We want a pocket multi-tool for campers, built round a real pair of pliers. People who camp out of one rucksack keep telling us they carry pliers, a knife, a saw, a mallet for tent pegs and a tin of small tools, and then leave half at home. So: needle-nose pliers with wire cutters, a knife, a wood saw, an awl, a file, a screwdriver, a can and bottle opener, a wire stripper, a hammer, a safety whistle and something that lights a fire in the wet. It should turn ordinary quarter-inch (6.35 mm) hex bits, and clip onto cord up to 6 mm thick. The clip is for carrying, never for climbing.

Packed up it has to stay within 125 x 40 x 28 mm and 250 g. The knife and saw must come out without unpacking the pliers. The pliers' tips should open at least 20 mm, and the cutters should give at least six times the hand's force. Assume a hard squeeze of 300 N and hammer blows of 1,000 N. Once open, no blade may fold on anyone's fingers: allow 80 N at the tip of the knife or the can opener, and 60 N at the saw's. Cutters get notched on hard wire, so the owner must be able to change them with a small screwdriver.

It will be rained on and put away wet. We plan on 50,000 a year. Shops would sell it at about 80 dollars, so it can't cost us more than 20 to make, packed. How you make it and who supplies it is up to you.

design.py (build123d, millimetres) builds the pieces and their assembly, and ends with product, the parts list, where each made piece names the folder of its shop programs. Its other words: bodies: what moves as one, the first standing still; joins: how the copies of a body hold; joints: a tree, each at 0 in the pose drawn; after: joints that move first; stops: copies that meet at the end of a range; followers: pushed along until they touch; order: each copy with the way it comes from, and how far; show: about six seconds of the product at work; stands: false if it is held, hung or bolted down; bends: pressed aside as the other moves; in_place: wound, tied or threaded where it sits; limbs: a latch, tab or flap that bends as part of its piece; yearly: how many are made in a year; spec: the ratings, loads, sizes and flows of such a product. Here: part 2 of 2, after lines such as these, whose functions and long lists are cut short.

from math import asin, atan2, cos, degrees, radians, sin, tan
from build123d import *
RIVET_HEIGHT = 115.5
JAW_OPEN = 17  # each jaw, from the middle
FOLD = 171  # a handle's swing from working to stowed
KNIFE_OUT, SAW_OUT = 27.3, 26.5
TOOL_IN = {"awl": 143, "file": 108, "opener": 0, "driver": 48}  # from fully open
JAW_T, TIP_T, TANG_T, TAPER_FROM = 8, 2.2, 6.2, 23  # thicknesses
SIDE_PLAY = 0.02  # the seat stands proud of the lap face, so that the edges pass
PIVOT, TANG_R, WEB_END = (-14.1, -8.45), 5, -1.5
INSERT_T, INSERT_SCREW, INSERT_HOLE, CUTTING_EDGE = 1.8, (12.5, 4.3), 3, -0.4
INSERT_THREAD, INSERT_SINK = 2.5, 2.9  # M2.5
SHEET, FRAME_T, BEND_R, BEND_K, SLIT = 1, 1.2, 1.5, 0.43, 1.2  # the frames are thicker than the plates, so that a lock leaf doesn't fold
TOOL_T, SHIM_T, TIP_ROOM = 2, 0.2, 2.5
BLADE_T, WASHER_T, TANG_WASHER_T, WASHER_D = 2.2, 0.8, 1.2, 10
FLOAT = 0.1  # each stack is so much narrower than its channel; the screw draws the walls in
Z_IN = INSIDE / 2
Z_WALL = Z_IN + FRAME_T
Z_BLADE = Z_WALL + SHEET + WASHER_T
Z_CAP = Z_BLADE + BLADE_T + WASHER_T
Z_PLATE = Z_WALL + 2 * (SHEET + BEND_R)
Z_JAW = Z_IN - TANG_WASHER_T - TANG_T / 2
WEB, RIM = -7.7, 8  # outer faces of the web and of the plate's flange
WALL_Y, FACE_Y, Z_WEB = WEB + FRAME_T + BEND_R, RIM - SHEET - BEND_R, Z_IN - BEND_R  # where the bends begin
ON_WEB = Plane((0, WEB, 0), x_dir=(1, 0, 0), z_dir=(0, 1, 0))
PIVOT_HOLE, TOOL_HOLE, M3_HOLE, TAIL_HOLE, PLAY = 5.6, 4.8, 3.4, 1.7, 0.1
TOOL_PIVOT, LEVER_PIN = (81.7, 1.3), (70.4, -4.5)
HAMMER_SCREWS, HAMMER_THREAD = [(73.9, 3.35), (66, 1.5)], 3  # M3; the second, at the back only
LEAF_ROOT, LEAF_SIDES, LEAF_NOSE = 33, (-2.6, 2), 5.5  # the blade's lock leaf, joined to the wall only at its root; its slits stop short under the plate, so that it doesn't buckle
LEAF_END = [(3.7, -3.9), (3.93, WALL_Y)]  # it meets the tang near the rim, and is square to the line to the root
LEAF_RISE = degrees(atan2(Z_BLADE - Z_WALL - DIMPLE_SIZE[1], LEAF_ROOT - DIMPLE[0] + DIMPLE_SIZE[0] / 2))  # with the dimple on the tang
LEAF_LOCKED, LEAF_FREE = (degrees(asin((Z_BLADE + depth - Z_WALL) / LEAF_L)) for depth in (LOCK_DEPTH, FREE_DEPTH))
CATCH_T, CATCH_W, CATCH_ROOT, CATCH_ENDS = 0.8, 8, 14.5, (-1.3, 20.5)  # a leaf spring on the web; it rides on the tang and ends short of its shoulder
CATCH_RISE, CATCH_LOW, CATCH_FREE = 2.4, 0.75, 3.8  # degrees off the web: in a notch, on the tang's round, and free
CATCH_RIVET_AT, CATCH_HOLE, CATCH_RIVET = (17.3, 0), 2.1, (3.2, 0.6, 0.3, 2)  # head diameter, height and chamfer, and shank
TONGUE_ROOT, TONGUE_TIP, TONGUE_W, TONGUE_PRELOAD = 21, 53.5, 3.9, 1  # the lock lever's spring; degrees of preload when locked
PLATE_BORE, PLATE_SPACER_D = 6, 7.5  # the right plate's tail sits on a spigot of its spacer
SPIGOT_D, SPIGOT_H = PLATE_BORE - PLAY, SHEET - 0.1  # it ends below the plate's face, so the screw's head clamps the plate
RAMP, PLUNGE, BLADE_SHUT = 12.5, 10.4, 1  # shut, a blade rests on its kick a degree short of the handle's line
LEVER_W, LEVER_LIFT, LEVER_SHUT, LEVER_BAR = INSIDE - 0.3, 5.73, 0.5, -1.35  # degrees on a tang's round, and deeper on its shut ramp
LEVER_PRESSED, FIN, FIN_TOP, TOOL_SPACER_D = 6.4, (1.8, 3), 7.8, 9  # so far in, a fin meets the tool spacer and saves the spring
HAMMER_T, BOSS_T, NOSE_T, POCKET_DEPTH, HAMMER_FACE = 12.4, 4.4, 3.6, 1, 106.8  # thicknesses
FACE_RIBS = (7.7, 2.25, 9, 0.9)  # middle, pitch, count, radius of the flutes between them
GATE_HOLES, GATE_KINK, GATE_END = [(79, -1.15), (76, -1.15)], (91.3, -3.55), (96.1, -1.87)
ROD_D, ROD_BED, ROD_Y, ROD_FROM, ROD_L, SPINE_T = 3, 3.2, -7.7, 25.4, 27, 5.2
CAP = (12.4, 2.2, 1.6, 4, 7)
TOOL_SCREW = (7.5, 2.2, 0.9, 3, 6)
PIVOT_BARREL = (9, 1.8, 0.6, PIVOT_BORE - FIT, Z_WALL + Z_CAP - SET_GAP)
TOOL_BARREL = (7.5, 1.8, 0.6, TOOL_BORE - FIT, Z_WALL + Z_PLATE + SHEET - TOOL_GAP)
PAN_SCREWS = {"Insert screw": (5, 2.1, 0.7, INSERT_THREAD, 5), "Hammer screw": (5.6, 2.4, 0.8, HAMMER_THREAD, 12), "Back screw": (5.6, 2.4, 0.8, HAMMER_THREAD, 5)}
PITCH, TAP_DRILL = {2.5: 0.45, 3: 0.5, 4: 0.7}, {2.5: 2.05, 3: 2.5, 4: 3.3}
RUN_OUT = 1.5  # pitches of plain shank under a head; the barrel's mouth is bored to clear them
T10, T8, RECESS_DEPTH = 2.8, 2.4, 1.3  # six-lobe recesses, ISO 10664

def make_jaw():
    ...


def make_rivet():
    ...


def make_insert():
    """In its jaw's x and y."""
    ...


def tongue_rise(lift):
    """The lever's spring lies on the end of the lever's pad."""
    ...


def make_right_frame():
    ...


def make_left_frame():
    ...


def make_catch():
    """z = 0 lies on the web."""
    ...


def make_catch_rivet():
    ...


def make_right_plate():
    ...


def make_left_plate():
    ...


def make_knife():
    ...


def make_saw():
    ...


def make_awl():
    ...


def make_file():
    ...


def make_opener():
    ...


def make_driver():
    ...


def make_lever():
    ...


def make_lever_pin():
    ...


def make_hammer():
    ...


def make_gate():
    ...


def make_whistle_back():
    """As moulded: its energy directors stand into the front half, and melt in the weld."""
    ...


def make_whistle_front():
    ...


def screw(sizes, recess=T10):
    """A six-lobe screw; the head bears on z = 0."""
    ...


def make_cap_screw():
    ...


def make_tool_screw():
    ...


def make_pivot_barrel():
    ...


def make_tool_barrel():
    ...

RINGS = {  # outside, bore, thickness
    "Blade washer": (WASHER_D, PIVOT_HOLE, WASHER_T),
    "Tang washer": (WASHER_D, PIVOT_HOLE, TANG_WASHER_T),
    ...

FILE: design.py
def make_ring(name):
    outside, bore, thickness = RINGS[name]
    with BuildPart() as ring:
        with BuildSketch():
            Circle(outside / 2)
            Circle(bore / 2, mode=Mode.SUBTRACT)
        extrude(amount=thickness)
    return ring.part

def make_right_plate_spacer():
    """It sits on the tool barrel, and its spigot locates the plate."""
    with BuildPart() as spacer:
        for d, height in ((PLATE_SPACER_D, Z_PLATE - Z_WALL), (SPIGOT_D, Z_PLATE - Z_WALL + SPIGOT_H)):
            Cylinder(d / 2, height, align=(Align.CENTER, Align.CENTER, Align.MIN))
        Hole(TOOL_HOLE / 2)
    return spacer.part


# Places. A handle's z points to the front on the right (side 1) and to the back on the left (side -1).
HEAD = Pos(0, 0, RIVET_HEIGHT) * Rot(90, 0, 0)
JAW = {1: HEAD * Rot(0, 0, 90 + JAW_OPEN), -1: HEAD * Rot(0, 0, 90 - JAW_OPEN) * Rot(180, 0, 0)}
HANDLE = {side: JAW[side] * Pos(*PIVOT, -side * Z_JAW) * Rot(0, 0, -FOLD) for side in JAW}
RIGHT, LEFT = HANDLE[1], HANDLE[-1]
Z_TOOL = {"driver": SHIM_T - Z_IN, "opener": 2 * SHIM_T + TOOL_T - Z_IN, "file": Z_IN - 2 * (SHIM_T + TOOL_T), "awl": Z_IN - SHIM_T - TOOL_T}


def front(side, at, z):
    """A place on a handle at level z, facing the front."""
    return HANDLE[side] * Pos(*at, side * z) * Rot(90 - 90 * side, 0, 0)


def back(side, at):
    """A place on a handle's back wall, facing the back."""
    return front(side, at, -Z_WALL) * Rot(180, 0, 0)


def tool_place(name):
    return front(1, TOOL_PIVOT, Z_TOOL[name]) * Rot(0, 0, TOOL_IN[name])


if __name__ == "__main__":
    jaw, insert, cap, pivot_barrel = make_jaw(), make_insert(), make_cap_screw(), make_pivot_barrel()
    catch, catch_rivet = make_catch(), make_catch_rivet()
    ring = {name: make_ring(name) for name in RINGS}
    insert_screw, short_screw = screw(PAN_SCREWS["Insert screw"], T8), screw(PAN_SCREWS["Back screw"])
    sides, pivot = (1, -1), (0, 0)

    assembly = Compound(children=[
        *[JAW[s] * jaw for s in sides],  # Jaw
        HEAD * Rot(180, 0, 0) * make_rivet(),  # Rivet-1
        *[JAW[s] * Pos(0, 0, -SIDE_PLAY) * insert for s in sides],  # Cutter insert
        *[JAW[s] * Pos(*INSERT_SCREW, -SIDE_PLAY - INSERT_T) * Rot(180, 0, 0) * insert_screw for s in sides],  # Insert screw
        RIGHT * make_right_frame(),  # Right frame-1
        LEFT * make_left_frame(),  # Left frame-1
        *[HANDLE[s] * ON_WEB.location * Pos(0, 0, FRAME_T) * catch for s in sides],  # Catch
        *[HANDLE[s] * ON_WEB.location * Pos(CATCH_RIVET_AT) * catch_rivet for s in sides],  # Catch rivet
        RIGHT * make_right_plate(),  # Right plate-1
        LEFT * make_left_plate(),  # Left plate-1
        RIGHT * Pos(0, 0, Z_BLADE) * Rot(0, 0, -KNIFE_OUT) * make_knife(),  # Knife-1
        LEFT * Pos(0, 0, -Z_BLADE) * Rot(0, 0, -SAW_OUT) * make_saw(),  # Saw-1
        *[back(s, pivot) * pivot_barrel for s in sides],  # Pivot barrel
        *[front(s, pivot, Z_CAP) * cap for s in sides],  # Cap screw
        *[front(s, pivot, z) * ring["Blade washer"] for z in (Z_BLADE - WASHER_T, Z_BLADE + BLADE_T) for s in sides],  # Blade washer
        *[front(s, pivot, Z_IN - TANG_WASHER_T) * ring["Tang washer"] for s in sides],  # Tang washer
        *[front(s, pivot, FLOAT / 2 - Z_IN) * ring["Tang spacer"] for s in sides],  # Tang spacer
        tool_place("awl") * make_awl(),  # Awl-1
        tool_place("file") * make_file(),  # File-1
        tool_place("opener") * make_opener(),  # Can opener-1
        tool_place("driver") * make_driver(),  # Screwdriver-1
        *[front(1, TOOL_PIVOT, Z_TOOL[name] + (TOOL_T if Z_TOOL[name] > 0 else -SHIM_T)) * ring["Shim"] for name in TOOL_IN],  # Shim
        front(1, TOOL_PIVOT, (FLOAT - TIP_ROOM) / 2) * ring["Tool spacer"],  # Tool spacer-1
        front(1, TOOL_PIVOT, Z_WALL) * make_right_plate_spacer(),  # Right plate spacer-1
        back(1, TOOL_PIVOT) * make_tool_barrel(),  # Tool barrel-1
        front(1, TOOL_PIVOT, Z_PLATE + SHEET) * make_tool_screw(),  # Tool screw-1
        front(1, LEVER_PIN, 0) * Rot(0, 0, -LEVER_LIFT) * make_lever(),  # Lock lever-1
        front(1, LEVER_PIN, 0) * Rot(180, 0, 0) * make_lever_pin(),  # Lever pin-1
        LEFT * make_hammer(),  # Hammer-1
        LEFT * make_gate(),  # Gate-1
        front(-1, HAMMER_SCREWS[0], Z_WALL) * ring["Left plate spacer"],  # Left plate spacer-1
        front(-1, HAMMER_SCREWS[0], Z_PLATE + SHEET) * screw(PAN_SCREWS["Hammer screw"]),  # Hammer screw-1
        *[back(-1, at) * short_screw for at in HAMMER_SCREWS],  # Back screw
        LEFT * make_whistle_front(),  # Whistle front-1
        LEFT * make_whistle_back(),  # Whistle back-1
        LEFT * Pos(ROD_FROM + ROD_L / 2, ROD_Y) * Rot(0, 90, 0) * Cylinder(ROD_D / 2, ROD_L),  # Fire rod-1
    ])


def point(place, *at):
    return [round(v, 3) for v in (place * Pos(*at)).position]


def way(place, *along):
    return [round(v, 4) for v in (place * Pos(*along)).position - place.position]


def made(folder, material, finish, **more):
    return {"folder": folder, "material": material, "finish": finish, **more}


def copies(*names, n=1):
    return [f"{name}-{n}" for name in names]


def hinge(name, on, at, axis, span, **more):
    return {"name": name, "type": "hinge", "on": on, "moves": name, "at": at, "axis": axis, "range": span, **more}


def put(name, direction, travel=20):
    return {"put": [name], "from": direction, "travel": travel}


def pivot_steps(side, n, blade_name):
    """A handle goes onto its tang; spacers, blade and washers slide in beside it, and the barrel goes through all."""
    outward = way(HANDLE[side], 0, 1, 0)
    return [put(f"@handle {n}", way(HANDLE[side], 1, 0, 0), 25), put(f"Tang washer-{n}", outward), put(f"Tang spacer-{n}", outward),
            put(f"Blade washer-{n}", FRONT), put(blade_name, way(HANDLE[side], 2, -1, 0), 30), put(f"Blade washer-{n + 2}", FRONT),
            put(f"Pivot barrel-{n}", BEHIND), put(f"Cap screw-{n}", FRONT)]


FRONT, BEHIND = [0, -1, 0], [0, 1, 0]
S420, S304, BRONZE = "stainless steel 420", "stainless steel 304", "phosphor bronze"
DARK, BLACK, TAN = "#66625f steel", "#3c3c3c steel", "#c9b79e paint"
BLADES_IN = {"knife": BLADE_SHUT - KNIFE_OUT, "saw": BLADE_SHUT - SAW_OUT}
TOOLS_IN = {name: angle - 180 for name, angle in TOOL_IN.items()}
OTHERS_IN = {name: angle for name, angle in TOOLS_IN.items() if name != "opener"}
SHUT = {**BLADES_IN, **TOOLS_IN, "front jaw": 2 * JAW_OPEN}
FOLDED = {**SHUT, "right handle": FOLD, "left handle": FOLD}
TOOL_COPY = {"awl": "Awl-1", "file": "File-1", "opener": "Can opener-1", "driver": "Screwdriver-1"}
PIVOT_SET = ("Pivot barrel", "Cap screw", "Blade washer", "Tang washer", "Tang spacer", "Catch", "Catch rivet")
OPEN_SIDE = way(RIGHT, 0, 1, 0)
LEAF_LOCK, LEVER_IN, LEVER_DOWN, GATE_OPEN = LEAF_LOCKED - LEAF_RISE, LEVER_LIFT - LEVER_PRESSED, LEVER_LIFT + LEVER_SHUT, 31  # degrees
GATE_AXIS = [near + (far - near) / 4 for near, far in zip(*GATE_HOLES)]
TONGUE_IN, TONGUE_DROP = (tongue_rise(LEVER_LIFT) - tongue_rise(lift) for lift in (LEVER_PRESSED, -LEVER_SHUT))
GRIP_AT = 70  # where the hand squeezes, 85 from the rivet

product = {
    "name": "Folding pliers multi-tool",
    "yearly": 50000,
    "stands": False,
    "pieces": {
        "Jaw": made("jaw", S420, DARK, threads=[{"male": False, "d": INSERT_THREAD, "pitch": PITCH[INSERT_THREAD], "from": [*INSERT_SCREW, 0], "to": [*INSERT_SCREW, JAW_T / 2]}]),
        "Rivet": made("rivet", S304, DARK, set=True),
        "Cutter insert": made("insert", "tool steel O1", "chrome"),
        "Right frame": made("right_frame", S420, TAN),
        "Left frame": made("left_frame", S420, TAN),
        "Catch": made("catch", S420, DARK),
        "Catch rivet": made("catch_rivet", S304, DARK, set=True),
        "Right plate": made("right_plate", S420, TAN),
        "Left plate": made("left_plate", S420, TAN),
        "Right plate spacer": made("right_plate_spacer", S304, "stainless steel"),
        "Knife": made("knife", S420, DARK),
        "Saw": made("saw", S420, DARK),
        "Awl": made("awl", S420, DARK),
        "File": made("file", S420, DARK),
        "Can opener": made("opener", S420, DARK),
        "Screwdriver": made("driver", S420, DARK),
        "Lock lever": made("lever", S420, DARK),
        "Lever pin": made("lever_pin", S304, DARK, set=True),
        "Hammer": made("hammer", S420, BLACK),
        "Gate": made("gate", "stainless spring steel 301", "polished steel", flexible=True),
        "Whistle front": made("whistle_front", "ABS", "#5c5c5c plastic"),
        "Whistle back": made("whistle_back", "ABS", "#5c5c5c plastic"),
        **{name: made(name.lower().replace(" ", "_"), S304 if sizes is mate else S420, BLACK,
                      threads=[{"male": sizes is mate, "d": mate[3], "pitch": PITCH[mate[3]], "from": [0, 0, -sizes[4]],
                                "to": [0, 0, -RUN_OUT * PITCH[mate[3]] if sizes is mate else mate[4] - sizes[4]]}])
           for name, sizes, mate in (("Cap screw", CAP, CAP), ("Pivot barrel", PIVOT_BARREL, CAP), ("Tool screw", TOOL_SCREW, TOOL_SCREW), ("Tool barrel", TOOL_BARREL, TOOL_SCREW))},
        **{name: made(name.lower().replace(" ", "_"), *([BRONZE, "bronze"] if "washer" in name or name == "Shim" else [S304, "stainless steel"])) for name in RINGS},
        **{name: {"bought": f"ISO 14583 six-lobe pan head screw M{d}x{length}", "material": S304, "finish": BLACK,
                  "threads": [{"male": True, "d": d, "pitch": PITCH[d], "from": [0, 0, 0], "to": [0, 0, -length]}]}
           for name, (*_, d, length) in PAN_SCREWS.items()},
        "Fire rod": {"bought": f"ferrocerium rod {ROD_D} x {ROD_L}", "material": "ferrocerium", "finish": BLACK, "grams": 1.2},
    },
    "bodies": {
        "rear jaw": ["Jaw-2", "Rivet-1", "Cutter insert-2", "Insert screw-2"],
        "front jaw": copies("Jaw", "Cutter insert", "Insert screw"),
        "right handle": [*copies("Right frame", "Right plate", "Tool spacer", "Right plate spacer", "Tool barrel", "Tool screw", "Lever pin", *PIVOT_SET),
                         "Blade washer-3", *[f"Shim-{n}" for n in (1, 2, 3, 4)]],
        "left handle": [*copies("Left frame", "Left plate", "Hammer", "Left plate spacer", "Hammer screw", "Back screw", "Whistle front", "Whistle back", "Fire rod"),
                        *copies("Back screw", *PIVOT_SET, n=2), "Blade washer-4"],
        "knife": ["Knife-1"], "saw": ["Saw-1"], "lever": ["Lock lever-1"], "gate": ["Gate-1"],
        **{name: [copy] for name, copy in TOOL_COPY.items()},
    },
    # The whistle's weld is ultrasonic
    "joins": [["Rivet-1", "Jaw-2", "stake"], ["Lever pin-1", "Right frame-1", "stake"], ["Whistle front-1", "Whistle back-1", "weld"],
              *[[f"Catch rivet-{n}", f"Catch-{n}", "stake"] for n in (1, 2)],
              *[[f"Whistle {half}-1", other, how] for half in ("front", "back") for other, how in (("Fire rod-1", "glue"), ("Left frame-1", "snap"))]],
    "joints": [
        hinge("front jaw", "rear jaw", point(HEAD, 0, 0, 0), BEHIND, [0, 2 * JAW_OPEN], after=BLADES_IN, holds_by="hand"),
        # A catch holds each handle open and folded; folded, the stowed tools rest on the jaws, and the hammer on the tools' heels
        hinge("right handle", "front jaw", point(RIGHT, 0, 0, 0), FRONT, [0, FOLD], after=SHUT, holds_by=["Catch-1", "Jaw-1"]),
        hinge("left handle", "rear jaw", point(LEFT, 0, 0, 0), BEHIND, [0, FOLD + 0.8], after={**SHUT, "right handle": FOLD}, holds_by=["Catch-2", "Jaw-2"]),
        # The washers' drag holds a blade part-way; shut, the dimple holds it too, and open, the leaf
        hinge("knife", "right handle", point(RIGHT, 0, 0, 0), BEHIND, [BLADES_IN["knife"], 180 - KNIFE_OUT],
              after={k: v for k, v in FOLDED.items() if k != "knife"}, holds_by=["Blade washer-1", "Knife-1"]),
        hinge("saw", "left handle", point(LEFT, 0, 0, 0), FRONT, [BLADES_IN["saw"], 180 - SAW_OUT],
              after={k: v for k, v in FOLDED.items() if k != "saw"}, holds_by=["Blade washer-2", "Saw-1"]),
        # The lever's tooth holds a tool shut and open; part-way, the drag of the shims helps it
        *[hinge(name, "right handle", point(RIGHT, *TOOL_PIVOT), BEHIND, [angle - 180, angle], holds_by=["Lock lever-1", TOOL_COPY[name]])
          for name, angle in TOOL_IN.items()],
        hinge("lever", "right handle", point(RIGHT, *LEVER_PIN), FRONT, [LEVER_IN, LEVER_DOWN], after={**OTHERS_IN, "lever spring": TONGUE_IN}),
        hinge("gate", "left handle", point(LEFT, *GATE_AXIS), BEHIND, [0, GATE_OPEN]),
    ],
    "bends": [["Gate-1", "Hammer-1"]],
    "limbs": [
        *[{"name": f"{name} lock", "of": frame,
           "box": [[LEAF_END[0][0] - 0.2, WALL_Y - 0.2, min(zs)], [LEAF_ROOT, LEAF_SIDES[1] + 0.5, max(zs)]],
           "at": point(HANDLE[side], LEAF_ROOT, 0, side * (Z_IN + FRAME_T / 2)), "axis": way(HANDLE[side], 0, side, 0), "range": [0, LEAF_LOCK], "after": {**FOLDED, name: 180 - out}}
          for name, frame, side, out in (("knife", "Right frame-1", 1, KNIFE_OUT), ("saw", "Left frame-1", -1, SAW_OUT))
          for zs in [[side * (Z_WALL + 0.01), side * Z_PLATE]]],
        {"name": "lever spring", "of": "Right frame-1", "box": [[TONGUE_ROOT, WEB - 0.2, -TONGUE_W / 2 - 0.5], [TONGUE_TIP + 0.5, -2, TONGUE_W / 2 + 0.5]],
         "at": point(RIGHT, TONGUE_ROOT, WEB + FRAME_T / 2), "axis": BEHIND, "range": [TONGUE_IN, TONGUE_DROP], "after": {**OTHERS_IN, "lever": LEVER_DOWN}},
        *[{"name": f"{name} catch", "of": copy, "box": [[CATCH_ENDS[0] - 0.5, -CATCH_W, -0.2], [CATCH_ROOT, CATCH_W, 3]],
           "at": point(HANDLE[side], CATCH_ROOT, WEB + FRAME_T + CATCH_T / 2), "axis": way(HANDLE[side], 0, 0, 1), "range": [0, CATCH_RISE - CATCH_LOW]}
          for name, copy, side in (("right", "Catch-1", 1), ("left", "Catch-2", -1))]],
    "followers": [{"joint": catch, "between": [catch, jaw], "toward": -1} for catch, jaw in (("right catch", "Jaw-1"), ("left catch", "Jaw-2"))],
    "stops": [{"joint": "front jaw", "at": 0, "between": ["Jaw-1", "Jaw-2"]},
              {"joint": "front jaw", "at": 2 * JAW_OPEN, "between": ["Jaw-1", "Jaw-2"]},
              {"joint": "right handle", "at": 0, "between": ["Right frame-1", "Jaw-1"]},
              {"joint": "left handle", "at": 0, "between": ["Left frame-1", "Jaw-2"]},
              *[{"joint": "knife", "at": at - KNIFE_OUT, "between": ["Knife-1", "Right plate-1"]} for at in (BLADE_SHUT, 180)],
              *[{"joint": "saw", "at": at - SAW_OUT, "between": ["Saw-1", "Left plate-1"]} for at in (BLADE_SHUT, 180)],
              # A leaf wedges on its blade's ramp rather than striking it
              {"joint": "knife lock", "at": LEAF_LOCK, "between": ["knife lock", "Knife-1"]},
              {"joint": "saw lock", "at": LEAF_LOCK, "between": ["saw lock", "Saw-1"]},
              {"joint": "lever", "at": LEVER_IN, "between": ["Lock lever-1", "Tool spacer-1"]},
              {"joint": "lever", "at": LEVER_DOWN, "between": ["Lock lever-1", "Screwdriver-1"]},
              {"joint": "gate", "at": 0, "between": ["Gate-1", "Hammer-1"]},
              *[{"joint": name, "at": angle, "between": [TOOL_COPY[name], "Lock lever-1"]} for name, angle in TOOL_IN.items()]],
    "order": [
        put("Jaw-2", BEHIND), put("Jaw-1", FRONT), put("Rivet-1", FRONT),
        put("Cutter insert-1", BEHIND), put("Cutter insert-2", FRONT), put("Insert screw-1", BEHIND), put("Insert screw-2", FRONT),
        # The frame lies on its back wall. Shims and short tools slide in one by one, and a pilot pin rises through each; the barrel follows it
        {"group": "handle 1", "steps": [
            put("Right frame-1", BEHIND), put("Catch-1", OPEN_SIDE), put("Catch rivet-1", way(RIGHT, 0, -1, 0)),
            *[put(name, OPEN_SIDE, 30) for name in ("Shim-4", "Screwdriver-1", "Shim-3", "Can opener-1", "Tool spacer-1", "File-1", "Shim-2", "Awl-1", "Shim-1")],
            put("Tool barrel-1", BEHIND), put("Lock lever-1", way(RIGHT, 0, -1, 0)), put("Lever pin-1", FRONT),
            put("Right plate spacer-1", FRONT), put("Right plate-1", FRONT), put("Tool screw-1", FRONT)]},
        {"group": "handle 2", "steps": [
            put("Hammer-1", BEHIND), {"put": ["Gate-1"], "in_place": "opened"}, put("Left frame-1", way(LEFT, -1, 0, 0), 30),
            put("Catch-2", way(LEFT, 0, 1, 0)), put("Catch rivet-2", way(LEFT, 0, -1, 0)),
            put("Back screw-1", BEHIND), put("Back screw-2", BEHIND), put("Left plate spacer-1", FRONT), put("Left plate-1", FRONT), put("Hammer screw-1", FRONT)]},
        *pivot_steps(1, 1, "Knife-1"), *pivot_steps(-1, 2, "Saw-1"),
        {"group": "whistle", "steps": [put("Whistle back-1", BEHIND), put("Whistle front-1", FRONT), put("Fire rod-1", way(LEFT, 0, -1, 0))]},
        put("@whistle", way(LEFT, 0, -1, 0), 18),
    ],
    "show": [{"move": {**BLADES_IN, **TOOLS_IN}, "seconds": 1.2}, {"move": {"lever": LEVER_DOWN, "lever spring": TONGUE_DROP}, "seconds": 0.2},
             {"move": {"front jaw": 2 * JAW_OPEN}, "seconds": 0.6},
             {"move": {"front jaw": 0}, "seconds": 0.5}, {"move": {"front jaw": 2 * JAW_OPEN}, "seconds": 0.5},
             {"move": {"right handle": FOLD, "left handle": FOLD}, "seconds": 1.5},
             {"move": {"knife": 180 - KNIFE_OUT, "gate": GATE_OPEN}, "seconds": 1.2}, {"move": {"knife lock": LEAF_LOCK, "gate": 0}, "seconds": 0.4}],
    "spec": {"grams": 228, "loads": [*[{"on": frame, "newtons": 300, "way": way(HANDLE[side], 0, -1, 0), "at": point(HANDLE[side], GRIP_AT, RIM)}
                                       for frame, side in (("Right frame-1", 1), ("Left frame-1", -1))],
                                     {"on": "Hammer-1", "newtons": 1000, "way": way(LEFT, -1, 0, 0), "at": point(LEFT, HAMMER_FACE, FACE_RIBS[0])},
                                     {"joint": "knife", "newtons": 80}, {"joint": "saw", "newtons": 60}, {"joint": "opener", "newtons": 80},
                                     {"on": "Hammer-1", "newtons": 100, "way": way(LEFT, 1, 0, 0), "at": point(LEFT, 103.2, 2)}]},
}
